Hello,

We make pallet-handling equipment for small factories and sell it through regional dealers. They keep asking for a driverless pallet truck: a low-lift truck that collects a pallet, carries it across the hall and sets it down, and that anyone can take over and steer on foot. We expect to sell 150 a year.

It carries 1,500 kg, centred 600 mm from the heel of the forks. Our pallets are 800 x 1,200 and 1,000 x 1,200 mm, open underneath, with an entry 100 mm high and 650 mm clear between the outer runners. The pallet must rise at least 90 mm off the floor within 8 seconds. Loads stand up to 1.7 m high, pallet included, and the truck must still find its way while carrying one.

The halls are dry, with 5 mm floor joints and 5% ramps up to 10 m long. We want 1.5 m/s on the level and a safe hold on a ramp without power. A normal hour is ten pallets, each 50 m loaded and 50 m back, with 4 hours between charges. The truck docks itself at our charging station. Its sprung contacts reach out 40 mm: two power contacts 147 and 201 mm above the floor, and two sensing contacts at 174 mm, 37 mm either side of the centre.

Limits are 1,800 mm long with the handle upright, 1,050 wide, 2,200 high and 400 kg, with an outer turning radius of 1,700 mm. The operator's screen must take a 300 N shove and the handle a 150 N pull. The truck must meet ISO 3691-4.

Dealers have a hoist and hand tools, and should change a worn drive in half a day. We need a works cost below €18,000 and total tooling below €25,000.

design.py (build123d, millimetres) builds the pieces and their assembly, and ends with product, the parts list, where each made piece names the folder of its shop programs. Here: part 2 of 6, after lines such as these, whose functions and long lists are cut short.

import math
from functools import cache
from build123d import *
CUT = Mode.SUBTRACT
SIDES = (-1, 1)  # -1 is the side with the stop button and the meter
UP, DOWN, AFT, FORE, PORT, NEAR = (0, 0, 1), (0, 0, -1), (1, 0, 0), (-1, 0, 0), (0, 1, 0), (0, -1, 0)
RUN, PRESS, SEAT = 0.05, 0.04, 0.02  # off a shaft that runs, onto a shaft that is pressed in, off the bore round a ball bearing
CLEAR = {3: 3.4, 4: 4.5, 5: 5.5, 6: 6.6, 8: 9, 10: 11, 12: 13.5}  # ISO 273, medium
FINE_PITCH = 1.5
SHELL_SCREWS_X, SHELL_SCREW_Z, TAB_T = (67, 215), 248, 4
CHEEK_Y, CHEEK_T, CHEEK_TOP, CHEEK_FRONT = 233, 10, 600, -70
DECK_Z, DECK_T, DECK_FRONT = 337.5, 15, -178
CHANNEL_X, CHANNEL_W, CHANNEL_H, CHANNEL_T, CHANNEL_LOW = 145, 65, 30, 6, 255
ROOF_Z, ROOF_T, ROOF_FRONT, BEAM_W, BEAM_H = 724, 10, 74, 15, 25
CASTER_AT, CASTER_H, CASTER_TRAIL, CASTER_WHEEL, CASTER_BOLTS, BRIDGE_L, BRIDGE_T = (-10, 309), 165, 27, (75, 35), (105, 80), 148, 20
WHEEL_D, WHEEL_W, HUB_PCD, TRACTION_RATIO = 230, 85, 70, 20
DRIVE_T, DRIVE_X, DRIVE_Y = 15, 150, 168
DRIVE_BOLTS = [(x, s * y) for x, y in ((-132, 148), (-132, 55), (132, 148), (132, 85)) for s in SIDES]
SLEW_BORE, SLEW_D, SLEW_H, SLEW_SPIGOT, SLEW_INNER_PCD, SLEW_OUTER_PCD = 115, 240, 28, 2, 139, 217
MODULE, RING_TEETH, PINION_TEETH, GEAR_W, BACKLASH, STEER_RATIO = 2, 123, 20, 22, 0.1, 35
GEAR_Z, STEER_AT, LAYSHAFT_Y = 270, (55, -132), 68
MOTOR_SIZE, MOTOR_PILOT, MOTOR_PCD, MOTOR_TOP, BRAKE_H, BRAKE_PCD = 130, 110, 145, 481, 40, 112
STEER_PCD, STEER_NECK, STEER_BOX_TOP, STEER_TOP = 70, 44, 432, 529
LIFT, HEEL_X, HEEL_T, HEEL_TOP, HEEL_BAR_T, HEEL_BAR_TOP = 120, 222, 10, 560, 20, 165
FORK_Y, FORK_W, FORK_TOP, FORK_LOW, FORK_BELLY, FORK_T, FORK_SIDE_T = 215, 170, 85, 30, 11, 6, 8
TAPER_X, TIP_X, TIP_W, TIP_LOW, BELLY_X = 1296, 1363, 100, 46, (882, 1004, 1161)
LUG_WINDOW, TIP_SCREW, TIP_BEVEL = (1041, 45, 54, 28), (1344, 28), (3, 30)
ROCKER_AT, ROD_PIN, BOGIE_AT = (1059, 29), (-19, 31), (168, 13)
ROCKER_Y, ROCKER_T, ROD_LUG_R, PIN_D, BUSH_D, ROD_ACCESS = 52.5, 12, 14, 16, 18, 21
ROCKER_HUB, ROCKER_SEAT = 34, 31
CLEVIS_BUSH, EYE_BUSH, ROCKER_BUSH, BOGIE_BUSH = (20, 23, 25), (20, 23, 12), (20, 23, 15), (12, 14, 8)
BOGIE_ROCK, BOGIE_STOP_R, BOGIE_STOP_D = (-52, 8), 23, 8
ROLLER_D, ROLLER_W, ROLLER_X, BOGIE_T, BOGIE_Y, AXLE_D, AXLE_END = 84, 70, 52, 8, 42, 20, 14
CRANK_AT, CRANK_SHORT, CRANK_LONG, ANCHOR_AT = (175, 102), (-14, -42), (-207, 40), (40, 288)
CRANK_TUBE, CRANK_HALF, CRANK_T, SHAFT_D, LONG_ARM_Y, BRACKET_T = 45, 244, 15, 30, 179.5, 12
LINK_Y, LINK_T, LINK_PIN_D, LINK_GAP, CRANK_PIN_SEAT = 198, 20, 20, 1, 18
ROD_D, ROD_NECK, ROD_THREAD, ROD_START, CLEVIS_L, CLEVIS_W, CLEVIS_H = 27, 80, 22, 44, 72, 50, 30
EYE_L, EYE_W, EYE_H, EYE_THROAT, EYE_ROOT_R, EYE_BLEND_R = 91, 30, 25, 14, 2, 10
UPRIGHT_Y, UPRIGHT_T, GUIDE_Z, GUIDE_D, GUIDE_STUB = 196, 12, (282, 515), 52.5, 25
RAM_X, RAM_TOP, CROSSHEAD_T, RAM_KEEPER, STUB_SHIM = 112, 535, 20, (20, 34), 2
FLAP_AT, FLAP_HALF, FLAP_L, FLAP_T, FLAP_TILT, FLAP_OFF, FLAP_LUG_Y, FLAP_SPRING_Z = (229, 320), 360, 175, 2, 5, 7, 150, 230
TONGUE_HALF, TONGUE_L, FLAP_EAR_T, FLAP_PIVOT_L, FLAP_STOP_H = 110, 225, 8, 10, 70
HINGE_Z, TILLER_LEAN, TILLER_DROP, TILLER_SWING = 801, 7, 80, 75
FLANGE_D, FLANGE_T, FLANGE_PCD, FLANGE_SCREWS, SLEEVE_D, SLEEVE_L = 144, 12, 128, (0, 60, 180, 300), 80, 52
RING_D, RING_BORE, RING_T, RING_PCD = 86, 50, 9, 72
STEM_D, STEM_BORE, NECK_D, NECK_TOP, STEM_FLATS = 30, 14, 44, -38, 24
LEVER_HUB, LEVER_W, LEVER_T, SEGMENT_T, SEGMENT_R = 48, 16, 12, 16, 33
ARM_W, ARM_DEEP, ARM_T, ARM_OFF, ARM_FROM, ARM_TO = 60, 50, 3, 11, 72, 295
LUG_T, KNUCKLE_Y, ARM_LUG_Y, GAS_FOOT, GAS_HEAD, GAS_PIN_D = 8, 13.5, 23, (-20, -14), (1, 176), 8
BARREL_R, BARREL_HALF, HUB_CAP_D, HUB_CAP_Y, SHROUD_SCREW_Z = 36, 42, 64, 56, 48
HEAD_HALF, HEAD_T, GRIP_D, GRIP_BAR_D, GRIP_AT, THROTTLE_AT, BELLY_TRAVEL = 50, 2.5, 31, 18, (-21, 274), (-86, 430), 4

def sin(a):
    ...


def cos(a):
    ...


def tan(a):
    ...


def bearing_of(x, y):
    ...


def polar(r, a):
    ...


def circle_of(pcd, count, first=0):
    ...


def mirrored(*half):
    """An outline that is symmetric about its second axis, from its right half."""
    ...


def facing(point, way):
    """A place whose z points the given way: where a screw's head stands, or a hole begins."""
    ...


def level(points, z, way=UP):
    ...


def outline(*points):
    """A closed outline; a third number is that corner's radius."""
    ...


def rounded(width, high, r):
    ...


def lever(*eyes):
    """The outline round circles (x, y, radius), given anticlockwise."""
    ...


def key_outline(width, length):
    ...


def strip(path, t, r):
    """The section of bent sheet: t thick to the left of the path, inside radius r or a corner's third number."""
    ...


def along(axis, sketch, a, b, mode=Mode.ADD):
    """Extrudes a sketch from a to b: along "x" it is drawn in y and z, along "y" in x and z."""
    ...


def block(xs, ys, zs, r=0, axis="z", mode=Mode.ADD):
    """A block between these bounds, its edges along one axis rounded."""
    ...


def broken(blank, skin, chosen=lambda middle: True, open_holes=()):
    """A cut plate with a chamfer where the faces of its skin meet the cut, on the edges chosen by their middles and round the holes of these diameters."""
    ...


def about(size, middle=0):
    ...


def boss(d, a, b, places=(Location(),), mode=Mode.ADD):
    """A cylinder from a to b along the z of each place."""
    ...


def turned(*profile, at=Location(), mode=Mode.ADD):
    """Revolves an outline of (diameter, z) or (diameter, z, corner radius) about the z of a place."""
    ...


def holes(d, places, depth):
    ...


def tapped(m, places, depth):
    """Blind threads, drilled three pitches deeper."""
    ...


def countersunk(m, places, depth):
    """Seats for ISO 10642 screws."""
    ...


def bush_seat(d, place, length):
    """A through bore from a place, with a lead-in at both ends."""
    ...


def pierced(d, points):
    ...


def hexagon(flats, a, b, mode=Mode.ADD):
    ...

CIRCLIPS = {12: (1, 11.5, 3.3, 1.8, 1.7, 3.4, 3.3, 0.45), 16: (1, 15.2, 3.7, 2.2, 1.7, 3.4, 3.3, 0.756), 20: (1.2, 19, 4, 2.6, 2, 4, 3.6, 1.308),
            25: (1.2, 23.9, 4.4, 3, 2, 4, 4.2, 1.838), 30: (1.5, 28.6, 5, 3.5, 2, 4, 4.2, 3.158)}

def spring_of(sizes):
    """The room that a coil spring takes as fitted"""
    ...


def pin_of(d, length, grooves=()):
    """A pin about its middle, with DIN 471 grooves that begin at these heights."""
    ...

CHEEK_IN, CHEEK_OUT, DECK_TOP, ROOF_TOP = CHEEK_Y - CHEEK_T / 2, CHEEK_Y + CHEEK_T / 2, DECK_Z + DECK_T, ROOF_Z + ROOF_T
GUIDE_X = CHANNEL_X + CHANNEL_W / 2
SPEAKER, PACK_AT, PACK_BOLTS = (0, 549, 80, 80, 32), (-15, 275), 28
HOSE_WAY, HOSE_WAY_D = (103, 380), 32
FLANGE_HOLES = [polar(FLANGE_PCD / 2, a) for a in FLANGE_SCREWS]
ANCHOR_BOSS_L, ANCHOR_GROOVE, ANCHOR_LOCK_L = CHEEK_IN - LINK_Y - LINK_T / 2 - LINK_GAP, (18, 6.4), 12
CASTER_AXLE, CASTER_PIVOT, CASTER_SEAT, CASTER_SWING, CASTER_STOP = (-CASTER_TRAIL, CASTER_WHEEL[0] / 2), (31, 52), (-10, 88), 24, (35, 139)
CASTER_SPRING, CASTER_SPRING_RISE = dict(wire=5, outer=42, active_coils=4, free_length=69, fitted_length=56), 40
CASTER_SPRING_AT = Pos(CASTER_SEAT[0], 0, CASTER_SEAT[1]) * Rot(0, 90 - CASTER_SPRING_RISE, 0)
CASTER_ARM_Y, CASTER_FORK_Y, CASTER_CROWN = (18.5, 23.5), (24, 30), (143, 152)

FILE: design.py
def make_caster_arm():
    stub = Vector(CASTER_PIVOT) + polar(*CASTER_STOP)
    heel = Vector(CASTER_SEAT) + polar(20, CASTER_SPRING_RISE + 90) - polar(4, CASTER_SPRING_RISE)
    with BuildPart() as part:
        for s in SIDES:
            along("y", lever((*CASTER_AXLE, 12), (*CASTER_PIVOT, 11), (heel.X, heel.Y, 4)), *[s * y for y in CASTER_ARM_Y])
            boss(10, s * CASTER_ARM_Y[1], s * CASTER_FORK_Y[1], [facing((stub.X, 0, stub.Y), PORT)])
        extrude(CASTER_SPRING_AT * rounded(44, 2 * CASTER_ARM_Y[1], 0), -5)
        boss(12, -CASTER_ARM_Y[0], CASTER_ARM_Y[0], [facing((CASTER_AXLE[0], 0, CASTER_AXLE[1]), PORT)])
        boss(12.1, -CASTER_ARM_Y[1], CASTER_ARM_Y[1], [facing((CASTER_PIVOT[0], 0, CASTER_PIVOT[1]), PORT)], CUT)
        boss(CASTER_SPRING["outer"] + 3, 0, 20, [CASTER_SPRING_AT], CUT)
    return part.part


def make_caster_spring():
    return spring_of(CASTER_SPRING)


def make_caster_wheel():
    d, half, hub = CASTER_WHEEL[0], CASTER_WHEEL[1] / 2, CASTER_ARM_Y[0] - 0.1
    with BuildPart() as part:
        turned((12.1, -hub), (24, -hub), (28, -half), (d, -half, 3), (d, half, 3), (28, half), (24, hub), (12.1, hub))
    return part.part


# Drive and steering unit

AXLE_Z, PLATE_LOW = WHEEL_D / 2, DECK_Z - DRIVE_T
SLEW_LOW = PLATE_LOW - SLEW_H
SLEW_SCREWS = circle_of(SLEW_OUTER_PCD, 6, 30)
RING_SCREWS = circle_of(SLEW_INNER_PCD, 8, 22.5)
MOTOR_SCREWS, BRAKE_SCREWS = circle_of(MOTOR_PCD, 4, 45), circle_of(BRAKE_PCD, 3, 30)
STEER_SCREWS = circle_of(STEER_PCD, 4, 45)
RAM_SCREWS = [(RAM_X + RAM_KEEPER[0], s * RAM_KEEPER[1]) for s in SIDES]
HUB_SCREWS, DRIVE_WASHER = circle_of(HUB_PCD, 6), (13, 24, 2.5)
ZERO_AT, STOP_POST_AT, STOP_POST_D = (-STEER_AT[0], STEER_AT[1]), (STEER_AT[0], -STEER_AT[1]), 28
CASE_TOP, CASE_FLANGE = GEAR_Z, GEAR_Z - 20
AXLE = facing((0, 0, AXLE_Z), PORT)
LAYSHAFT = Pos(0, LAYSHAFT_Y)
MESH = bearing_of(*STEER_AT)
PILOTS, SLEW_SEAT = {(0, 0): MOTOR_PILOT + 0.04, STEER_AT: STEER_NECK + 0.1}, (186, SLEW_D + 0.04)


def make_drive_plate():
    """The groove in its underside centres the slewing ring on the motors' pilots."""
    with BuildPart() as part:
        with BuildSketch():
            RectangleRounded(2 * DRIVE_X, 2 * DRIVE_Y, 6)
            for at, d in PILOTS.items():
                pierced(d, [at])
            pierced(CLEAR[12], DRIVE_BOLTS)
            pierced(CLEAR[8], SLEW_SCREWS)
            pierced(8, MOTOR_SCREWS + RAM_SCREWS)
            pierced(5, [(STEER_AT[0] + x, STEER_AT[1] + y) for x, y in STEER_SCREWS])
            pierced(12.5, [ZERO_AT])
            pierced(12, [STOP_POST_AT])
        extrude(amount=DRIVE_T)
        turned(*[(d, 0) for d in SLEW_SEAT], *[(d, SLEW_SPIGOT) for d in reversed(SLEW_SEAT)], mode=CUT)
    return part.part


def make_slewing_outer():
    top = SLEW_H + SLEW_SPIGOT
    with BuildPart() as part:
        turned((190, 0), (SLEW_D, 0), (SLEW_D, top - 0.5), (SLEW_D - 1, top), (190, top), (190, 20), (196, 14), (190, 8))
        holes(8, level(SLEW_SCREWS, top), top)
    return part.part


def make_slewing_inner():
    """Stands 1 lower than the outer ring."""
    with BuildPart() as part:
        turned((SLEW_BORE, -1), (189.9, -1), (189.9, 8), (195.9, 14), (189.9, 20), (189.9, SLEW_H - 1), (SLEW_BORE, SLEW_H - 1))
        holes(CLEAR[8], level(RING_SCREWS, SLEW_H - 1), SLEW_H)
        holes(14, level(RING_SCREWS, SLEW_H - 1), 8.5)
    return part.part


def gear_outline(teeth):
    """Involute teeth of 20 degrees, the first on +x."""
    pitch = MODULE * teeth / 2
    base, tip, root = pitch * cos(20), pitch + MODULE, pitch - 1.25 * MODULE
    involute = lambda r: math.degrees(math.sqrt((r / base) ** 2 - 1) - math.acos(base / r))
    half = lambda r: 90 / teeth - math.degrees(BACKLASH / 2 / pitch) + involute(pitch) - involute(max(r, base))
    radii = (max(root, base), pitch, tip)
    edges = []
    for k in range(teeth):
        a, b = 360 * k / teeth, 360 * (k + 1) / teeth
        edges += [Edge.make_three_point_arc(*[polar(r, a + s * half(r)) for r in radii]) for s in SIDES]
        edges += [Edge.make_line(polar(tip, a - half(tip)), polar(tip, a + half(tip))), Edge.make_line(polar(root, a + half(root)), polar(root, b - half(root)))]
        if root < base:
            edges += [Edge.make_line(polar(root, a + s * half(root)), polar(base, a + s * half(base))) for s in SIDES]
    return Face(Wire(edges))


RING_BOSS = (170, SLEW_LOW - 1 - GEAR_Z)


def make_ring_gear():
    with BuildPart() as part:
        along("z", gear_outline(RING_TEETH), 0, GEAR_W)
        boss(RING_BOSS[0], GEAR_W, RING_BOSS[1])
        boss(SLEW_BORE, 0, RING_BOSS[1], mode=CUT)
        holes(CLEAR[8], level([polar(SLEW_INNER_PCD / 2, bearing_of(*p) - MESH - 180 / RING_TEETH) for p in RING_SCREWS], RING_BOSS[1]), RING_BOSS[1])
    return part.part


PINION_W, PINION_HUB, PINION_BORE, PINION_LOW = 22, (34, 36), 20, GEAR_Z + 0.5 - DECK_Z
PINION_FACE = (2, 2 + PINION_W)  # the teeth begin above the hub's end, clear of the gear case's flange
PINION_KEY, KEY_SEAT, KEYWAY = (6, 32), 6.5, 12.8  # DIN 6885; its flank bears 61 MPa at the rated torque


def make_steering_pinion():
    with BuildPart() as part:
        along("z", gear_outline(PINION_TEETH), *PINION_FACE)
        boss(PINION_HUB[0], 0, PINION_HUB[1])
        boss(PINION_BORE, 0, PINION_HUB[1], mode=CUT)
        block((0, KEYWAY), about(PINION_KEY[0]), (0, PINION_HUB[1]), mode=CUT)
    return part.part


@cache
def make_key(width, length):
    with BuildPart() as part:
        along("x", key_outline(width, length), 0, width)
    return part.part


def make_steering_gearbox():
    low = PINION_LOW + PINION_HUB[1] + 1
    with BuildPart() as part:
        block(about(62), about(62), (0, 10), 5)
        turned((0, low), (STEER_NECK, low), (STEER_NECK, 0), (58, 0), (58, STEER_BOX_TOP - DECK_Z), (0, STEER_BOX_TOP - DECK_Z))
        turned((0, low), (25.1, low), (25.1, 12), (48, 12), (48, 70), (14.1, 70), (14.1, STEER_BOX_TOP - DECK_Z), (0, STEER_BOX_TOP - DECK_Z), mode=CUT)
        holes(CLEAR[5], level(STEER_SCREWS, 10), 10)
    return part.part


def make_steering_output():
    low, high, d, (t, groove, *_) = PINION_LOW, PINION_LOW + PINION_HUB[1], PINION_BORE - 0.02, CIRCLIPS[PINION_BORE]
    with BuildPart() as part:
        turned((0, low - 4), (d - 1, low - 4), (d, low - 3.5), (d, low - t - 0.1), (groove, low - t - 0.1), (groove, low), (d, low), (d, high), (25, high), (25, 12.1), (47, 12.1), (47, 45), (0, 45))
        along("x", Pos(0, (low + high) / 2) * key_outline(*PINION_KEY), KEY_SEAT, d, CUT)
    return part.part


def make_steering_motor():
    with BuildPart() as part:
        block(about(60), about(60), (0, STEER_TOP - STEER_BOX_TOP), 4)
        boss(12, 0, 100, level(STEER_SCREWS, 0), CUT)
        block((-42, -30), about(22), (55, 85), 3)
        turned((0, 0), (14.1, 0), (14.1, 12), (33, 12), (33, 68), (8.1, 68), (8.1, 82), (0, 82), mode=CUT)
    return part.part


def make_steering_rotor():
    with BuildPart() as part:
        turned((0, -49), (46, -49), (46, -24.6), (14, -24.6), (14, 12.1), (32, 12.1), (32, 67.9), (8, 67.9), (8, 80), (0, 80))
    return part.part


def make_stop_post():
    with BuildPart() as part:
        boss(STOP_POST_D, 0, PLATE_LOW - CASE_FLANGE)
        boss(CLEAR[12], 0, PLATE_LOW - CASE_FLANGE, mode=CUT)
    return part.part


def make_traction_motor():
    high = MOTOR_TOP - DECK_Z
    with BuildPart() as part:
        block(about(MOTOR_SIZE), about(MOTOR_SIZE), (0, high), 10)
        boss(MOTOR_PILOT, -5, 0)
        for x, y in MOTOR_SCREWS:
            block(about(44, 1.25 * x), about(44, 1.25 * y), (12, high), 9, mode=CUT)
        block(about(64), (MOTOR_SIZE / 2, MOTOR_SIZE / 2 + 18), (70, 125), 4, "y")
        turned((0, -5), (25.1, -5), (25.1, 20), (75, 20), (75, high - 20), (15.1, high - 20), (15.1, high), (0, high), mode=CUT)
        holes(CLEAR[8], level(MOTOR_SCREWS, 12), 12)
        holes(6, level(BRAKE_SCREWS, high), 14)
    return part.part


SHAFT_END, MOTOR_SHAFT = 275 - DECK_Z, 22


def make_traction_rotor():
    high = MOTOR_TOP - DECK_Z
    with BuildPart() as part:
        turned((0, SHAFT_END), (MOTOR_SHAFT - 2, SHAFT_END), (MOTOR_SHAFT - 0.02, SHAFT_END + 1), (MOTOR_SHAFT - 0.02, -18), (25, -18), (25, 20.1), (74, 20.1), (74, high - 20.1), (15, high - 20.1),
               (15, high), (15.02, high), (15.02, high + 24), (6, high + 24), (6, high + BRAKE_H + 14), (0, high + BRAKE_H + 14))
        along("x", Pos(0, SHAFT_END + 22) * key_outline(6, 28), 7.5, 12, CUT)
        along("x", Pos(0, high + 12) * key_outline(5, 18), 4.5, 8, CUT)
    return part.part


ENCODER_SCREWS = circle_of(60, 2)


def make_brake_magnet():
    with BuildPart() as part:
        turned((98, 0), (127, 0), (127, BRAKE_H, 2), (20, BRAKE_H), (20, 25), (34, 25), (34, 12.2), (98, 12.2))
        holes(CLEAR[6], level(BRAKE_SCREWS, BRAKE_H), BRAKE_H)
        holes(3, level(ENCODER_SCREWS, BRAKE_H), 8)
    return part.part


def make_brake_disc():
    with BuildPart() as part:
        turned((15, 2), (95, 2), (95, 12), (30, 12), (30, 22), (15, 22))
        block((0, 9.8), about(5), (2, 22), mode=CUT)
    return part.part


def make_traction_encoder():
    with BuildPart() as part:
        turned((6.2, 0), (70, 0), (70, 3), (48, 3), (48, 24, 3), (0, 24), (0, 16), (6.2, 16))
        holes(CLEAR[3], level(ENCODER_SCREWS, 3), 3)
    return part.part


def make_gear_case():
    with BuildPart() as part:
        boss(248, CASE_FLANGE, CASE_TOP)
        boss(SLEW_BORE - RUN, CASE_TOP, SLEW_LOW + 14)
        along("z", lever((0, 0, 50), (0, LAYSHAFT_Y, 58)), WHEEL_D + 3, CASE_FLANGE)
        along("y", lever((0, AXLE_Z, 70), (45, WHEEL_D - 6, 12), (-45, WHEEL_D - 6, 12)), 47, 112)
        boss(82, 26, 47, [AXLE])
        along("z", lever((*polar(115, bearing_of(*ZERO_AT)), 16), (*ZERO_AT, 10)), CASE_FLANGE, CASE_FLANGE + 12)
        turned((0, 238), (40, 238), (40, 272), (55, 272), (55, 285), (40, 285), (40, SLEW_LOW + 14), (0, SLEW_LOW + 14), mode=CUT)
        turned((0, 160), (28, 160), (28, 205), (35, 205), (35, 216), (28, 216), (28, 238), (108, 238), (108, 255), (35, 255), (35, 266), (0, 266), at=LAYSHAFT, mode=CUT)
        turned((0, 26), (52, 26), (52, 36), (62, 36), (62, 53.25), (56, 53.25), (56, 60), (128, 60), (128, 94), (47, 94), (47, 109.25), (0, 109.25), at=AXLE, mode=CUT)
        holes(8, level(RING_SCREWS, CASE_TOP), 14)
    return part.part


def make_input_pinion():
    with BuildPart() as part:
        turned((0, 240), (32, 240), (32, 272), (30, 272), (30, 285), (32, 285), (32, DECK_Z - 19), (MOTOR_SHAFT, DECK_Z - 19), (MOTOR_SHAFT, 273), (0, 273))
        block((0, 13.8), about(6), (280, DECK_Z), mode=CUT)
    return part.part


def make_layshaft():
    with BuildPart() as part:
        turned((0, 165), (16, 165), (20, 177), (20, 205), (15, 205), (15, 216), (20, 216), (20, 240), (103, 240), (103, 254), (20, 254), (20, 255), (15, 255), (15, 265.5), (0, 265.5))
    return part.part


def make_output_shaft():
    with BuildPart() as part:
        turned((0, -8), (48, -8), (50 - RUN, -7), (50 - RUN, 10), (92, 10), (92, 25), (36, 25), (36, 36), (30, 36), (30, 53.3), (38, 53.3), (38, 80), (96, 80), (100, 76.6), (124, 78.6),
               (124, 92), (28, 92), (28, 94), (20, 94), (20, 109), (0, 109))
        holes(10, level(HUB_SCREWS, 10, DOWN), 15)
    return part.part


def make_output_seal():
    """Its lip is drawn free."""
    with BuildPart() as part:
        turned((52, 0), (52, 7), (48, 7), (48, 2), (40, 2), (40, 6), (37, 6), (34, 4.5), (38, 0))
    return part.part


def make_wheel_hub():
    with BuildPart() as part:
        turned((50, -8), (110, -8), (164, -30), (168, -WHEEL_W / 2), (190, -WHEEL_W / 2), (190, WHEEL_W / 2), (168, WHEEL_W / 2), (160, 10, 10), (50, 10))
        holes(CLEAR[10], level(HUB_SCREWS, 10), 18)
    return part.part


def make_drive_tyre():
    with BuildPart() as part:
        turned((190, -WHEEL_W / 2), (WHEEL_D, 3 - WHEEL_W / 2, 5), (WHEEL_D, WHEEL_W / 2 - 3, 5), (190, WHEEL_W / 2))
    return part.part


# Forks: x is the truck's, y is from the fork's middle

HEEL_FACE, FORK_UNDER = HEEL_X - HEEL_T, FORK_TOP - FORK_T
FORK_ROOT = HEEL_FACE + HEEL_BAR_T
NOSE_ANGLE = math.degrees(math.atan2((FORK_W - TIP_W) / 2, TIP_X - TAPER_X))
ROD_Z = ROCKER_AT[1] + ROD_PIN[1]
ROD_FROM, ROD_TO = CRANK_AT[0] + CRANK_SHORT[0], ROCKER_AT[0] + ROD_PIN[0]
BOGIE_X, BOGIE_Z = ROCKER_AT[0] + BOGIE_AT[0], ROCKER_AT[1] + BOGIE_AT[1]
LONG_TIP = (CRANK_AT[0] + CRANK_LONG[0], CRANK_AT[1] + CRANK_LONG[1])
LINK_L = math.dist(LONG_TIP, ANCHOR_AT)
TIP_SCREWS = [(TIP_SCREW[0], s * TIP_SCREW[1]) for s in SIDES]
SHAFT_LOCK, SHAFT_LOCK_L = facing((ROCKER_AT[0], (FORK_W - FORK_SIDE_T) / 2, FORK_BELLY), DOWN), 10  # the rocker shaft's set screw


def fork_top_blank():
    with BuildPart() as part:
        with BuildSketch():
            half = [(FORK_ROOT, FORK_W / 2), (TAPER_X, FORK_W / 2, 2 * FORK_SIDE_T + 4), (TIP_X, TIP_W / 2)]
            add(outline(*half, *[(c[0], -c[1], *c[2:]) for c in reversed(half)]))
            with Locations((BOGIE_X, 0)):
                add(outline(*mirrored((30, -54, 10), (84, -35, 4), (84, 35, 4), (30, 54, 10))), mode=CUT)
            with Locations(*[(LUG_WINDOW[0], s * LUG_WINDOW[1]) for s in SIDES]):
                RectangleRounded(LUG_WINDOW[2], LUG_WINDOW[3] + 2, 4, mode=CUT)
        extrude(amount=-FORK_T)
        along("y", outline((TIP_X, -TIP_BEVEL[0]), (TIP_X, 0), (TIP_X - TIP_BEVEL[0] / tan(TIP_BEVEL[1]), 0)), *about(FORK_W), CUT)
        countersunk(4, level(TIP_SCREWS, 0), FORK_T)
    return part.part


def make_fork_top():
    return broken(fork_top_blank(), Plane.XY, lambda middle: middle.X > FORK_ROOT + 1 and (middle.X < TIP_X - 8 or middle.Z < -TIP_BEVEL[0]))


def fork_side(s):
    path = [(FORK_ROOT, s * FORK_W / 2), (TAPER_X, s * FORK_W / 2), (TIP_X, s * TIP_W / 2)]
    with BuildPart() as part:
        along("z", strip(path[::-s], FORK_SIDE_T, FORK_SIDE_T + 4), FORK_BELLY, FORK_UNDER)
        along("y", outline((FORK_ROOT - 1, 0), (TAPER_X - 8, 0), (TAPER_X - 8, FORK_LOW), (BELLY_X[2], FORK_BELLY), (BELLY_X[1], FORK_BELLY), (BELLY_X[0], FORK_LOW), (FORK_ROOT - 1, FORK_LOW)), -FORK_W, FORK_W, CUT)
        block((TAPER_X - 8, TIP_X + 10), about(2 * FORK_W), (0, FORK_LOW), mode=CUT)
        nose = Vector(TIP_X - TAPER_X, s * (TIP_W - FORK_W) / 2)
        face = Plane((TAPER_X, s * FORK_W / 2, 0), x_dir=nose, z_dir=nose.cross(Vector(UP)))
        extrude(face * outline((8, 0), (nose.length + 1, 0), (nose.length + 1, TIP_LOW), (8, FORK_LOW)), 2 * FORK_SIDE_T, both=True, mode=CUT)
        for d, (x, z) in ((ROCKER_BUSH[0] if s > 0 else PIN_D, ROCKER_AT), (ROD_ACCESS, (ROD_TO, ROD_Z))):
            holes(d, [facing((x, s * FORK_W / 2, z), (0, s, 0))], FORK_SIDE_T)
        if s > 0:
            holes(4, [SHAFT_LOCK], ROCKER_AT[1] - FORK_BELLY)
    return part.part


def broken_side(blank):
    """Its root and its upper edge lie in welds."""
    return broken(blank, lambda face: abs(face.normal_at().Y) > cos(NOSE_ANGLE + 1), lambda middle: middle.X > FORK_ROOT + 1 and middle.Z < FORK_UNDER - 1, [ROD_ACCESS])


def make_near_fork_side():
    return broken_side(fork_side(-1))


def make_far_fork_side():
    return broken_side(fork_side(1))


def make_tip_bracket():
    with BuildPart() as part:
        along("y", strip([(12, 0), (-15 - TAB_T, 0), (-15 - TAB_T, -34)], TAB_T, TAB_T), *about(72))
        holes(4, level([(0, y) for _, y in TIP_SCREWS], 0), TAB_T)
        holes(3, [facing((-15 - TAB_T, s * 12.7, -22), FORE) for s in SIDES], TAB_T)
    return part.part


def make_tip_sensor():
    with BuildPart() as part:
        block((-15, 7), about(34), (-29, -15), 2, "x")
        boss(10, 7, 9, [facing((0, 0, -22), AFT)])
        holes(CLEAR[3], [facing((8, s * 12.7, -22), AFT) for s in SIDES], 23)
    return part.part


CONDUIT, CONDUIT_X, CONDUIT_Y = (10, 1), (300, 1250), 70


def make_lead_conduit():
    """Keeps a tip sensor's lead from the rod and from splinters."""
    with BuildPart() as part:
        boss(CONDUIT[0], 0, CONDUIT_X[1] - CONDUIT_X[0])
        boss(CONDUIT[0] - 2 * CONDUIT[1], 0, CONDUIT_X[1] - CONDUIT_X[0], mode=CUT)
    return part.part


# Carriage

FLAP_SENSOR, TIE_WAY, HEEL_WAY, RIB_CLIP = (-80, 185), (180, -110), (FORK_Y + 62, 62), (186, 260)


def make_heel_bar():
    """Takes the forks' root and the push rods' thrust; a rod passes through each window."""
    with BuildPart() as part:
        with BuildSketch(Plane.YZ) as sketch:
            add(outline(*mirrored((FORK_Y + FORK_W / 2, FORK_LOW), (FORK_Y + FORK_W / 2, HEEL_BAR_TOP))))
            with Locations(*[(s * FORK_Y, FORK_LOW) for s in SIDES]):
                RectangleRounded(CLEVIS_W + 8, 2 * (FORK_UNDER - FORK_LOW), 8, mode=CUT)
            fillet(sketch.vertices().group_by(Axis.Y)[0], 2)
            pierced(14, [(s * HEEL_WAY[0], HEEL_WAY[1]) for s in SIDES])
        extrude(amount=HEEL_BAR_T)
    return part.part


def heel_plate_blank():
    with BuildPart() as part:
        with BuildSketch(Plane.YZ):
            add(outline(*mirrored((FORK_Y + FORK_W / 2, HEEL_BAR_TOP), (FORK_Y + FORK_W / 2, 340, 30), (UPRIGHT_Y + 14, HEEL_TOP, 8))))
            pierced(12.5, [FLAP_SENSOR])
            pierced(5, [(0, FLAP_SPRING_Z)])
        extrude(amount=HEEL_T)
    return part.part


def make_heel_plate():
    return broken(heel_plate_blank(), Plane.YZ, lambda middle: middle.Z > HEEL_BAR_TOP + 1)


def make_upright():
    nose, back = GUIDE_X - 20.5, GUIDE_X - 8
    with BuildPart() as part:
        with BuildSketch(Plane.XZ):
            low, high = GUIDE_Z
            add(outline((HEEL_FACE, 150), (HEEL_FACE, HEEL_TOP - 5), (nose, HEEL_TOP - 5, 4), (nose, high - 14, 6), (back, high - 34, 6), (back, low + 45, 6), (nose, low + 25, 6), (nose, low - 25, 6), (HEEL_FACE - 15, 150)))
            pierced(GUIDE_STUB, [(GUIDE_X, z) for z in GUIDE_Z])
        extrude(amount=UPRIGHT_T / 2, both=True)
    return part.part


UPRIGHT_IN, RIB_Y, RIB_LOW = UPRIGHT_Y - UPRIGHT_T / 2, 38, 385


def make_crosshead():
    with BuildPart() as part:
        with BuildSketch():
            half = [(RAM_X - 28, 50, 12), (DRIVE_X + 7, 50, 4), (DRIVE_X + 7, UPRIGHT_IN), (HEEL_FACE, UPRIGHT_IN)]
            add(outline(*half, *[(c[0], -c[1], *c[2:]) for c in reversed(half)]))
            pierced(CLEAR[12], [(RAM_X, 0)])
        extrude(amount=CROSSHEAD_T)
    return part.part


def make_crosshead_rib():
    with BuildPart() as part:
        with BuildSketch(Plane.XZ):
            add(outline((RAM_X - 20, RAM_TOP), (RAM_X - 20, RAM_TOP - 20, 5), (DRIVE_X + 12, RIB_LOW), (HEEL_FACE, RIB_LOW), (HEEL_FACE, RAM_TOP)))
        extrude(amount=HEEL_T / 2, both=True)
    return part.part


def make_cross_tie():
    with BuildPart() as part:
        block((DRIVE_X + 7, HEEL_FACE), about(2 * UPRIGHT_IN), (-HEEL_T, 0))
        holes(14, level([TIE_WAY], 0), HEEL_T)
    return part.part


def make_crank_bracket():
    """Runs on up the heel plate as a rib."""
    heel = HEEL_FACE - CRANK_AT[0]
    with BuildPart() as part:
        with BuildSketch(Plane.XZ):
            add(outline((-32, -26, 25), (10, -26, 10), (heel, -62), (heel, 310), (heel - 15, 310), (-32, 120, 60)))
            pierced(SHAFT_D, [(0, 0)])
            pierced(4, [(RIB_CLIP[0] - CRANK_AT[0], RIB_CLIP[1] - CRANK_AT[1])])
        extrude(amount=BRACKET_T / 2, both=True)
    return part.part


def make_roller_stub():
    """The fixed part of a combined bearing, with its side roller. The shim behind it is picked to leave 0.5 at the channel's web."""
    reach = CHEEK_OUT - CHANNEL_T - UPRIGHT_Y - UPRIGHT_T / 2 - 0.5
    with BuildPart() as part:
        turned((0, -UPRIGHT_T), (GUIDE_STUB - 1, -UPRIGHT_T), (GUIDE_STUB + PRESS, 1 - UPRIGHT_T), (GUIDE_STUB + PRESS, STUB_SHIM), (40, STUB_SHIM), (40, 8.9), (36, 8.9), (36, 26.1), (40, 26.1), (40, 27.5), (20, 27.5), (18, reach), (0, reach))
    return part.part


def make_guide_roller():
    with BuildPart() as part:
        turned((36.05, 9), (GUIDE_D, 9, 1.5), (GUIDE_D, 26, 1.5), (36.05, 26))
    return part.part

# Lift cylinder and power pack

RAM_BASE, RAM_PISTON, RAM_GLAND, RAM_FOOT = 14, 22, 24, 12
BALL_PAIR, BALL_R, BALL_CENTRE = 7.2, 17, 18.28  # DIN 6319 C and D, size 13: the pair's height, the ball's radius and its centre
BARREL_TOP, ROD_TOP = RAM_BASE + RAM_PISTON + LIFT + RAM_GLAND, RAM_TOP - DECK_Z - 2 * BALL_PAIR
KEEPER_L, CROSSHEAD_SCREW_L = 20, 30  # shoulder screws that leave each end of the ram 0.8 to rock in
PACK_OUT, PACK_VALVE_Y, PACK_PORT_Y = -52, -36, -76
HOSE_Z, HOSE_D, HOSE_BEND, HOSE_ANGLE, HOSE_NUT, HOSE_END_L, PORT_L = HOSE_WAY[1], 13.4, 100, 25, 17, 47, 8.5  # EN 853 1SN DN6
# Where the hose's nuts begin, on M14 x 1.5 stubs to ISO 8434-1
RAM_PORT = facing((0, -36, HOSE_Z - DECK_Z - BALL_PAIR), NEAR)
PACK_PORT = Pos(0, PACK_PORT_Y, HOSE_Z - PACK_AT[1]) * Rot(0, 0, HOSE_ANGLE) * facing((15, 0, 0), AFT)


def make_ball_seat():
    with BuildPart() as part:
        turned((14.2, 0), (24, 0), (24, 5), (22, 5), (14.2, 2.75))
    return part.part


def make_ball_washer():
    """In its seat's coordinates."""
    with BuildPart() as part:
        boss(24, 0, BALL_PAIR)
        with Locations((0, 0, BALL_CENTRE)):
            Sphere(BALL_R, mode=Mode.INTERSECT)
        boss(13, 0, BALL_PAIR, mode=CUT)
    return part.part


def make_cylinder_barrel():
    """Stands on a ball washer, as the crosshead does on its rod, so the guide rollers take all side load."""
    with BuildPart() as part:
        block((-28, 32), about(90), (0, RAM_FOOT), 6)
        boss(50, RAM_FOOT, BARREL_TOP)
        boss(12, -5, 0)
        block(about(22), (-34, -20), (RAM_FOOT, 46), 2)
        boss(14, -2, PORT_L, [RAM_PORT])
        turned((0, RAM_BASE), (40, RAM_BASE), (40, BARREL_TOP - RAM_GLAND), (30.05, BARREL_TOP - RAM_GLAND), (30.05, BARREL_TOP), (0, BARREL_TOP), mode=CUT)
        holes(CLEAR[10], level([(x - RAM_X, y) for x, y in RAM_SCREWS], RAM_FOOT), RAM_FOOT)
    return part.part


def make_cylinder_rod():
    with BuildPart() as part:
        turned((0, RAM_BASE), (39.95, RAM_BASE), (39.95, RAM_BASE + RAM_PISTON), (30, RAM_BASE + RAM_PISTON), (30, ROD_TOP), (0, ROD_TOP))
        holes(8, level([(0, 0)], ROD_TOP), 18)
    return part.part


def make_hose_end():
    with BuildPart() as part:
        hexagon(HOSE_NUT, 0, HOSE_NUT)
        turned((0, HOSE_NUT), (12, HOSE_NUT), (12, HOSE_NUT + 2), (18.5, HOSE_NUT + 2), (18.5, HOSE_END_L, 1), (0, HOSE_END_L))
        boss(14, 0, PORT_L, mode=CUT)
    return part.part


def make_pack_manifold():
    """With the lowering valve's coil, and a swivel elbow on the lowering speed valve."""
    with BuildPart() as part:
        block(about(44), (-98, 0), about(92), 3, "x")
        boss(30, 46, 92, [Pos(0, PACK_VALVE_Y)])
        boss(22, 46, HOSE_Z - PACK_AT[1] + 11, [Pos(0, PACK_PORT_Y)])
        boss(14, -15, PORT_L, [PACK_PORT])
        holes(10, [facing((0, 0, s * PACK_BOLTS), PORT) for s in SIDES], 22)
    return part.part


def make_pack_motor():
    with BuildPart() as part:
        turned((0, 22), (84, 22), (84, 34), (80, 34), (80, 128), (84, 128), (84, 142, 4), (0, 142), at=facing((0, PACK_OUT, 0), AFT))
        boss(8, 38, 52, [Pos(120, PACK_OUT + s * 14) for s in SIDES])
    return part.part


def make_pack_tank():
    with BuildPart() as part:
        turned((84, 22), (90, 22), (90, 122, 12), (0, 122), (0, 119), (84, 119, 9), at=facing((0, PACK_OUT, 0), FORE))
        boss(24, 43.5, 58, [Pos(-60, PACK_OUT)])
    return part.part


# Lift linkage

CRANK_BUSH, CRANK_BORE = (34, 30), 32


def make_crank_tube():
    seat = CRANK_HALF - CRANK_BUSH[1]
    with BuildPart() as part:
        turned(*[(d, s * z) for s in SIDES for d, z in ((CRANK_BORE, seat), (CRANK_BUSH[0], seat), (CRANK_BUSH[0], CRANK_HALF - 0.5), (CRANK_BUSH[0] + 1, CRANK_HALF), (CRANK_TUBE, CRANK_HALF))[::-s]])
    return part.part


def make_short_arm():
    thick = CLEVIS_BUSH[2]
    with BuildPart() as part:
        with BuildSketch(Plane.XZ):
            add(lever((0, 0, 30), (*CRANK_SHORT, 20)))
            pierced(CRANK_TUBE + 0.3, [(0, 0)])
        extrude(amount=thick / 2, both=True)
        bush_seat(CLEVIS_BUSH[1], facing((CRANK_SHORT[0], thick / 2, CRANK_SHORT[1]), PORT), thick)
    return part.part


def make_long_arm():
    with BuildPart() as part:
        with BuildSketch(Plane.XZ):
            add(lever((0, 0, 31), (*CRANK_LONG, 21)))
            pierced(CRANK_TUBE + 0.3, [(0, 0)])
            pierced(CRANK_PIN_SEAT, [CRANK_LONG])
        extrude(amount=CRANK_T / 2, both=True)
    return part.part


SHAFT_CLIP = CRANK_HALF + 1 + BRACKET_T + 0.6


def make_crank_shaft():
    return pin_of(SHAFT_D - RUN, 2 * SHAFT_CLIP + 10, (-SHAFT_CLIP, SHAFT_CLIP))


def make_connecting_link():
    with BuildPart() as part:
        with BuildSketch(Plane.XZ):
            SlotCenterToCenter(LINK_L, 42)
        extrude(amount=LINK_T / 2, both=True)
        for s in SIDES:
            bush_seat(LINK_PIN_D + 3, facing((s * LINK_L / 2, LINK_T / 2, 0), PORT), LINK_T)
    return part.part


def link_pin(*root):
    """The link runs beyond z = 0, behind a DIN 471 circlip."""
    d, clip, (t, groove, *_) = LINK_PIN_D - RUN, LINK_T + 2 * LINK_GAP, CIRCLIPS[LINK_PIN_D]
    with BuildPart() as part:
        turned(*root, (d, clip), (groove, clip), (groove, clip + t + 0.1), (d, clip + t + 0.1), (d, clip + 3.7), (d - 1.6, clip + 4.5), (0, clip + 4.5))
    return part.part


def make_crank_pin():
    """Pressed into the long arm on the bench, up to its shoulder."""
    return link_pin((0, -CRANK_T), (CRANK_PIN_SEAT - 1, -CRANK_T), (CRANK_PIN_SEAT + PRESS, 1 - CRANK_T), (CRANK_PIN_SEAT + PRESS, 0), (LINK_PIN_D - RUN, 0))


ANCHOR_L, ANCHOR_HEAD = ANCHOR_BOSS_L + CHEEK_T, (28, 3)


def make_anchor_pin():
    """Slides in by hand, up to its head; the set screw bears in its groove."""
    d, end, shank, (a, b) = ANCHOR_HEAD[0], -ANCHOR_L - ANCHOR_HEAD[1], LINK_PIN_D - RUN, about(ANCHOR_GROOVE[1], -ANCHOR_BOSS_L / 2)
    return link_pin((0, end), (d - 1, end), (d, end + 0.5), (d, -ANCHOR_L), (shank, -ANCHOR_L), (shank, a), (ANCHOR_GROOVE[0], a), (ANCHOR_GROOVE[0], b), (shank, b))


CLEVIS_NOSE, CLEVIS_R, CLEVIS_SLOT, CLEVIS_THREAD = 15, 12, (38, CLEVIS_BUSH[2] + 1, 6.5), 31


def make_clevis():
    with BuildPart() as part:
        along("y", outline((-CLEVIS_NOSE, -CLEVIS_H / 2, CLEVIS_R), (CLEVIS_L, -CLEVIS_H / 2), (CLEVIS_L, CLEVIS_H / 2), (-CLEVIS_NOSE, CLEVIS_H / 2, CLEVIS_R)), *about(CLEVIS_W))
        block((-CLEVIS_NOSE - 10, CLEVIS_SLOT[0]), about(CLEVIS_SLOT[1]), about(CLEVIS_H), CLEVIS_SLOT[2], mode=CUT)
        holes(CLEVIS_BUSH[0], [facing((0, CLEVIS_W / 2, 0), PORT)], CLEVIS_W)
        for d, depth in ((ROD_THREAD, CLEVIS_THREAD), (ROD_THREAD - FINE_PITCH, CLEVIS_THREAD + 5)):
            holes(d, [facing((CLEVIS_L, 0, 0), AFT)], depth)
    return part.part


def make_clevis_pin():
    return pin_of(CLEVIS_BUSH[0] - RUN, CLEVIS_W + 8, (-CLEVIS_W / 2 - 0.1, CLEVIS_W / 2 + 0.1))


EYE_BACK, EYE_GAP = EYE_THROAT + EYE_W, EYE_L - 2 * EYE_BUSH[2]
ROD_L, ROD_THREADED = ROD_TO - EYE_BACK - ROD_FROM - ROD_START, 52


def make_push_rod():
    """Threaded M22 x 1.5 from z = 0; its other end is necked to pass under the fork's top."""
    with BuildPart() as part:
        turned((0, 0), (ROD_THREAD - 2.4, 0), (ROD_THREAD, 1.2), (ROD_THREAD, ROD_THREADED), (19.6, ROD_THREADED), (19.6, ROD_THREADED + 3), (ROD_D, ROD_THREADED + 3),
               (ROD_D, ROD_L - ROD_NECK - 5), (EYE_H, ROD_L - ROD_NECK), (EYE_H, ROD_L), (0, ROD_L))
    return part.part


def rod_eye_outline():
    with BuildSketch(mode=Mode.PRIVATE) as sketch:
        Circle(ROD_LUG_R)
        Rectangle(EYE_BACK, EYE_H, align=(Align.MAX, Align.CENTER))
        fillet(sketch.vertices().filter_by_position(Axis.X, -ROD_LUG_R, 0), EYE_BLEND_R)
    return sketch.sketch


def rod_eye_blank():
    with BuildPart() as part:
        along("y", rod_eye_outline(), *about(EYE_L))
        bush_seat(EYE_BUSH[1], facing((0, EYE_L / 2, 0), PORT), EYE_L)
    return part.part


def make_rod_eye():
    """A yoke: its bar passes under the fork's top, and each ear holds a bush close to a rocker arm and rises with it into the lug window."""
    with BuildPart() as part:
        add(rod_eye_blank())
        block((-EYE_THROAT, 2 * ROD_LUG_R), about(EYE_GAP), about(4 * ROD_LUG_R), EYE_ROOT_R, mode=CUT)
    return part.part


ROCKER_CLIP, ROCKER_HOLE = ROCKER_Y + ROCKER_T / 2 + 0.5, ROCKER_SEAT + 0.3


def make_rod_pin():
    return pin_of(EYE_BUSH[0] - RUN, 2 * ROCKER_CLIP + 8, (-ROCKER_CLIP, ROCKER_CLIP))


def make_rocker_arm():
    """The bogie's stop pin swings between the two horns on its nose."""
    flank, tip = BOGIE_STOP_D / 2 + 0.02, BOGIE_STOP_R + 7
    with BuildPart() as part:
        with BuildSketch(Plane.XZ):
            add(lever((0, 0, 18), (*BOGIE_AT, 18), (45, 16, 28), (*ROD_PIN, ROD_LUG_R)))
            for s, rock in zip(SIDES, BOGIE_ROCK):
                add(Pos(BOGIE_AT) * Rot(0, 0, -rock) * outline((0, -s * flank), (tip, -s * flank, 3), (tip, -s * 14, 5), (0, -s * 16)))
            pierced(ROCKER_HOLE, [(0, 0)])
            pierced(EYE_BUSH[0], [ROD_PIN])
            pierced(BOGIE_BUSH[0], [BOGIE_AT])
        extrude(amount=ROCKER_T / 2, both=True)
    return part.part


HUB_L = FORK_W - 2 * FORK_SIDE_T - 2


def make_rocker_hub():
    """The arms are welded against its shoulders; it turns on the shaft on a short bush at each end, close to the fork's sides."""
    shoulder = ROCKER_Y - ROCKER_T / 2
    with BuildPart() as part:
        turned((0, -HUB_L / 2), *[(d, s * z) for s in SIDES for d, z in ((ROCKER_HUB, shoulder), (ROCKER_SEAT, shoulder), (ROCKER_SEAT, HUB_L / 2 - 0.5), (ROCKER_SEAT - 1, HUB_L / 2))[::s]], (0, HUB_L / 2))
        bush_seat(ROCKER_BUSH[1], Pos(0, 0, HUB_L / 2), HUB_L)
    return part.part


SHAFT_FLAT = (ROCKER_AT[1] - FORK_BELLY - SHAFT_LOCK_L, (FORK_W - FORK_SIDE_T) / 2 - 2.5)  # its distance from the axis, and where it begins


def make_rocker_shaft():
    """Stands still in the fork: its shoulder stops it in one side, and a set screw on its flat holds it in the other."""
    d, spigot, end, shoulder = ROCKER_BUSH[0] - RUN, PIN_D - RUN, FORK_W / 2, FORK_SIDE_T - FORK_W / 2
    with BuildPart() as part:
        turned((0, -end), (spigot - 1.6, -end), (spigot, 0.8 - end), (spigot, shoulder), (d - 0.6, shoulder), (d, shoulder + 0.8), (d, end - 0.8), (d - 1.6, end), (0, end))
        block(about(d), (SHAFT_FLAT[0], d), (SHAFT_FLAT[1], end), mode=CUT)
    return part.part


def make_bogie_pin():
    """Passes between the rollers, 4 clear of each."""
    return pin_of(BOGIE_BUSH[0] - RUN, 2 * ROCKER_CLIP + 7, (-ROCKER_CLIP, ROCKER_CLIP))


def make_bogie_plate():
    with BuildPart() as part:
        with BuildSketch(Plane.XZ):
            add(lever((-ROLLER_X, 0, 16), (0, -2, 20), (ROLLER_X, 0, 16), (0, 2, 20)))
            pierced(AXLE_END, [(s * ROLLER_X, 0) for s in SIDES])
            pierced(BOGIE_STOP_D, [(s * BOGIE_STOP_R, 0) for s in SIDES])
        extrude(amount=BOGIE_T / 2, both=True)
        bush_seat(BOGIE_BUSH[1], facing((0, BOGIE_T / 2, 0), PORT), BOGIE_T)
    return part.part


def make_roller_axle():
    inner, outer = BOGIE_Y - BOGIE_T / 2, BOGIE_Y + BOGIE_T / 2
    with BuildPart() as part:
        turned(*[(d, s * z) for s in SIDES for d, z in ((AXLE_D + 0.01, inner - 0.5), (AXLE_D - 1, inner), (AXLE_END + PRESS, inner), (AXLE_END + PRESS, outer - 0.8), (AXLE_END - 1, outer), (0, outer))[::s]])
    return part.part


def make_roller_hub():
    with BuildPart() as part:
        turned(*[(d, s * z) for s in SIDES for d, z in ((41, ROLLER_W / 2 - 14), (47 - SEAT, ROLLER_W / 2 - 14), (47 - SEAT, ROLLER_W / 2), (60, ROLLER_W / 2))[::-s]])
    return part.part


def make_roller_tyre():
    with BuildPart() as part:
        turned((60, -ROLLER_W / 2), (ROLLER_D, -ROLLER_W / 2, 3), (ROLLER_D, ROLLER_W / 2, 3), (60, ROLLER_W / 2))
    return part.part


# Pallet flap: about its pivot, hanging plumb

FLAP = Pos(FLAP_AT[0], 0, FLAP_AT[1]) * Rot(0, -FLAP_TILT, 0)
FLAP_PEG = FLAP_SPRING_Z - FLAP_AT[1]
FLAP_SPRING = dict(wire=1.2, outer=13, active_coils=5, free_length=30, fitted_length=21)


def pallet_flap_blank():
    """Its tongue hangs between the forks, where an empty pallet meets it."""
    with BuildPart() as part:
        with BuildSketch(Plane.YZ.offset(FLAP_OFF)):
            add(outline(*mirrored((TONGUE_HALF, -TONGUE_L, 10), (TONGUE_HALF, -FLAP_L, 6), (FLAP_HALF, -FLAP_L, 6), (FLAP_HALF, -60, 20), (FLAP_HALF - 60, 24, 10))))
            pierced(CLEAR[5], [(0, FLAP_PEG)])
        extrude(amount=FLAP_T)
    return part.part


def make_pallet_flap():
    return broken(pallet_flap_blank(), Plane.YZ)


def make_flap_lug():
    """Its upper edge stops the flap when it is out."""
    back = HEEL_X - FLAP_AT[0]
    with BuildPart() as part:
        with BuildSketch(Plane.XZ):
            add(outline((back, -30), (FLAP_OFF - 1, -30), (FLAP_OFF - 1, 6), (FLAP_OFF - 3, 10), (FLAP_OFF / cos(FLAP_TILT) - 14 * tan(FLAP_TILT), 14), (FLAP_OFF / cos(FLAP_TILT) - 22 * tan(FLAP_TILT), 22), (back, 22)))
            pierced(5, [(0, 0)])
        extrude(amount=HEEL_T / 2, both=True)
    return part.part


def make_flap_stop():
    """Backs the flap where the pallet pushes, and keeps it 2 from the switch."""
    with BuildPart() as part:
        block((FORK_ROOT, FLAP_AT[0] + FLAP_OFF), about(2 * TONGUE_HALF), (HEEL_BAR_TOP - FLAP_STOP_H, HEEL_BAR_TOP), 4, "x")
    return part.part


def make_flap_ear():
    with BuildPart() as part:
        with BuildSketch(Plane.XZ):
            add(outline((FLAP_OFF, -12), (FLAP_OFF, 12), (-6, 6, 4), (-6, -6, 4)))
            pierced(6.2, [(0, 0)])
        extrude(amount=FLAP_EAR_T / 2, both=True)
    return part.part


def make_flap_spring():
    return spring_of(FLAP_SPRING)


# Tiller swivel: heights from the hinge

HINGE = Pos(0, 0, HINGE_Z)
FLANGE_TOP = ROOF_Z + FLANGE_T - HINGE_Z
SLEEVE_LOW = FLANGE_TOP - FLANGE_T - SLEEVE_L
RING_HOLES = circle_of(RING_PCD, 4, 45)
SEGMENT_SCREWS, SENSOR_SCREWS = ([polar(SEGMENT_R, s * a) for a in angles for s in SIDES] for angles in ((24, 72), (48,)))
SEGMENT_LOW, SENSOR_T = SLEEVE_LOW - SEGMENT_T, 12
LEVER_LOW, STEM_LOW = SEGMENT_LOW + 0.5, SEGMENT_LOW - SENSOR_T - 2
TILLER_BEARING = (STEM_D, 55, 13)  # 6006
PLUNGER_L, PLUNGER_BALL, PLUNGER_STROKE = 23, 6, 2
PLUNGER = facing((LEVER_HUB / 2 + 0.3, 0, SEGMENT_T / 2), FORE)  # its nose, from the segment's underside


def make_tiller_flange():
    seat, low = TILLER_BEARING[1] - SEAT, -FLANGE_T - SLEEVE_L
    with BuildPart() as part:
        turned((seat + 1, 0), (FLANGE_D - 1, 0), (FLANGE_D, -0.5), (FLANGE_D, -FLANGE_T), (SLEEVE_D, -FLANGE_T), (SLEEVE_D, low + 1), (SLEEVE_D - 2, low), (seat + 1, low), (seat, low + 0.5),
               (seat, low + TILLER_BEARING[2]), (49, low + TILLER_BEARING[2]), (49, -TILLER_BEARING[2]), (seat, -TILLER_BEARING[2]), (seat, -0.5))
        countersunk(6, level(FLANGE_HOLES, 0), FLANGE_T)
        tapped(5, level(RING_HOLES, 0), 8)
        tapped(5, level(SEGMENT_SCREWS, low, DOWN), 12)
    return part.part


def make_bearing_ring():
    with BuildPart() as part:
        turned((RING_BORE, 0), (RING_D, 0), (RING_D, RING_T - 0.5), (RING_D - 1, RING_T), (RING_BORE, RING_T))
        countersunk(5, level(RING_HOLES, RING_T), RING_T)
    return part.part


def make_tiller_stem():
    low, d = STEM_LOW, STEM_D + 0.01
    with BuildPart() as part:
        turned((STEM_BORE, NECK_TOP), (NECK_D - 1, NECK_TOP), (NECK_D, NECK_TOP - 0.5), (NECK_D, NECK_TOP - 8), (36, NECK_TOP - 12), (36, FLANGE_TOP), (d, FLANGE_TOP), (d, SLEEVE_LOW), (28.6, SLEEVE_LOW),
               (28.6, SLEEVE_LOW - 1.6), (STEM_D - 0.1, SLEEVE_LOW - 1.6), (STEM_D - 0.1, low + 1), (STEM_D - 2, low), (STEM_BORE, low))
        for s in SIDES:
            block(about(STEM_D), about(STEM_D, s * (STEM_FLATS + STEM_D) / 2), (low, LEVER_LOW + LEVER_T), mode=CUT)
    return part.part


def make_stop_lever():
    """Sits on the stem's flats. Its nose meets the segment before the loop meets the mast, and a ball in its notch holds the tiller straight."""
    notch = PLUNGER.position.X - PLUNGER_STROKE + PLUNGER_BALL / 2 * (1 - 1 / sin(45))
    with BuildPart() as part:
        with BuildSketch():
            Circle(LEVER_HUB / 2)
            add(outline((notch, 0, 1), (notch + 6, -6), (notch + 6, 6)), mode=CUT)
            add(outline((0, -LEVER_W / 2), (0, LEVER_W / 2), (2 - SLEEVE_D / 2, LEVER_W / 2, 2), (2 - SLEEVE_D / 2, -LEVER_W / 2, 2)))
            with BuildSketch(mode=Mode.PRIVATE) as eye:
                Circle(STEM_D / 2 + 0.15)
                Rectangle(2 * STEM_D, STEM_FLATS + 0.3, mode=Mode.INTERSECT)
            add(eye.sketch, mode=CUT)
        extrude(amount=LEVER_T)
    return part.part


def make_stop_segment():
    with BuildPart() as part:
        with BuildSketch():
            Circle(SLEEVE_D / 2)
            Circle(LEVER_HUB / 2 + 1, mode=CUT)
            for s in SIDES:
                add(Rot(0, 0, s * (180 - TILLER_SWING)) * Pos(SLEEVE_D / 2, s * (SLEEVE_D - LEVER_W - 0.04) / 2) * rounded(SLEEVE_D, SLEEVE_D, 0), mode=CUT)
            pierced(4, SENSOR_SCREWS)
        extrude(amount=SEGMENT_T)
        countersunk(5, level(SEGMENT_SCREWS, 0, DOWN), SEGMENT_T)
        holes(10, [PLUNGER], PLUNGER_L)
    return part.part


def make_plunger_body():
    with BuildPart() as part:
        turned((0, -PLUNGER_L), (8.4, -PLUNGER_L), (10, 0.8 - PLUNGER_L), (10, -0.8), (8.4, 0), (5.9, 0), (5.9, -0.36), (PLUNGER_BALL + 0.1, -0.36), (PLUNGER_BALL + 0.1, -14), (0, -14))
        hexagon(5, -PLUNGER_L, 4 - PLUNGER_L, CUT)
    return part.part


def make_plunger_ball():
    with BuildPart() as part:
        with Locations((0, 0, PLUNGER_STROKE - PLUNGER_BALL / 2)):
            Sphere(PLUNGER_BALL / 2)
    return part.part


def make_angle_sensor():
    with BuildPart() as part:
        turned((36.2, -SENSOR_T), (SLEEVE_D, -SENSOR_T), (SLEEVE_D, 0), (36.2, 0))
        holes(CLEAR[4], level(SENSOR_SCREWS, 0), SENSOR_T)
    return part.part


# Tiller arm: drawn upright, about the hinge

ARM = Rot(0, -TILLER_LEAN, 0)
(ARM_FRONT, ARM_BACK), ARM_R = about(ARM_DEEP, ARM_OFF), 5
GAS_R, GAS_ANGLE = math.hypot(*GAS_FOOT), bearing_of(*GAS_FOOT)
GAS_L = math.dist(GAS_FOOT, GAS_HEAD)
LOBE_R, LOBE_ARC, TILLER_SWITCH_Y, SWITCH_PLATE_Z = 28, (111, 163), -12.5, 45
HINGE_LOCK = Rot(0, 95, 0)  # the way of the spring pins through the hinge pin


def on_arm(x, z):
    """A point of the upright tiller, across and along its leaning arm."""
    return x * cos(TILLER_LEAN) + z * sin(TILLER_LEAN), z * cos(TILLER_LEAN) - x * sin(TILLER_LEAN)


def make_knuckle_lug():
    """The lobe on its rim lets the truck drive only in the middle of the tiller's arc."""
    with BuildPart() as part:
        with BuildSketch(Plane.XZ):
            add(lever((0, 0, 20), (*GAS_FOOT, 8)))
            add(outline((-12, NECK_TOP), (12, NECK_TOP), (18, -8), (-18, -14)))
            with BuildSketch(mode=Mode.PRIVATE) as lobe:
                Circle(LOBE_R)
                add(outline((0, 0), *[polar(2 * LOBE_R, a) for a in LOBE_ARC]), mode=Mode.INTERSECT)
            add(lobe.sketch)
            pierced(PIN_D, [(0, 0)])
            pierced(GAS_PIN_D, [GAS_FOOT])
        extrude(amount=LUG_T / 2, both=True)
        holes(3, [HINGE_LOCK * Pos(0, 0, 25)], 50)
    return part.part


def make_arm_lug():
    with BuildPart() as part:
        with BuildSketch(Plane.XZ):
            Circle(32.5)
            add(outline((-24, 20), (ARM_BACK - 6, 8), (ARM_BACK - 6, ARM_FROM + 30, 3), (ARM_FRONT + 6, ARM_FROM + 30, 3), (ARM_FRONT + 6, 38, 6)))
            upright, play = GAS_ANGLE - TILLER_LEAN + 360, 0.2
            SlotArc(Edge.make_circle(GAS_R, start_angle=upright - TILLER_DROP + math.degrees(play / GAS_R), end_angle=upright - math.degrees(play / GAS_R)), GAS_PIN_D + PRESS + 2 * play, mode=CUT)
        extrude(amount=LUG_T / 2, both=True)
        bush_seat(BUSH_D, facing((0, LUG_T / 2, 0), PORT), LUG_T)
        tapped(4, [facing((ARM_FRONT + 6, 0, SHROUD_SCREW_Z), FORE)], 10)
    return part.part


def make_arm_tube():
    with BuildPart() as part:
        block((ARM_FRONT, ARM_BACK), about(ARM_W), (ARM_FROM, ARM_TO), ARM_R)
        block((ARM_FRONT + ARM_T, ARM_BACK - ARM_T), about(ARM_W - 2 * ARM_T), (ARM_FROM, ARM_TO), ARM_R - ARM_T, mode=CUT)
        for d, at in ((GAS_PIN_D, GAS_HEAD), (GRIP_BAR_D + 0.1, GRIP_AT)):
            holes(d, [facing((on_arm(*at)[0], ARM_W / 2, on_arm(*at)[1]), PORT)], ARM_W)
        holes(3, [facing((ARM_BACK, 0, ARM_FROM + 9), AFT)], ARM_T)
    return part.part


def make_switch_plate():
    with BuildPart() as part:
        with BuildSketch():
            add(outline((-8, LUG_T / 2 - ARM_LUG_Y), (8, LUG_T / 2 - ARM_LUG_Y), (8, TILLER_SWITCH_Y + 7, 3), (-8, TILLER_SWITCH_Y + 7, 3)))
            pierced(8.3, [(0, TILLER_SWITCH_Y)])
        extrude(amount=3)
    return part.part
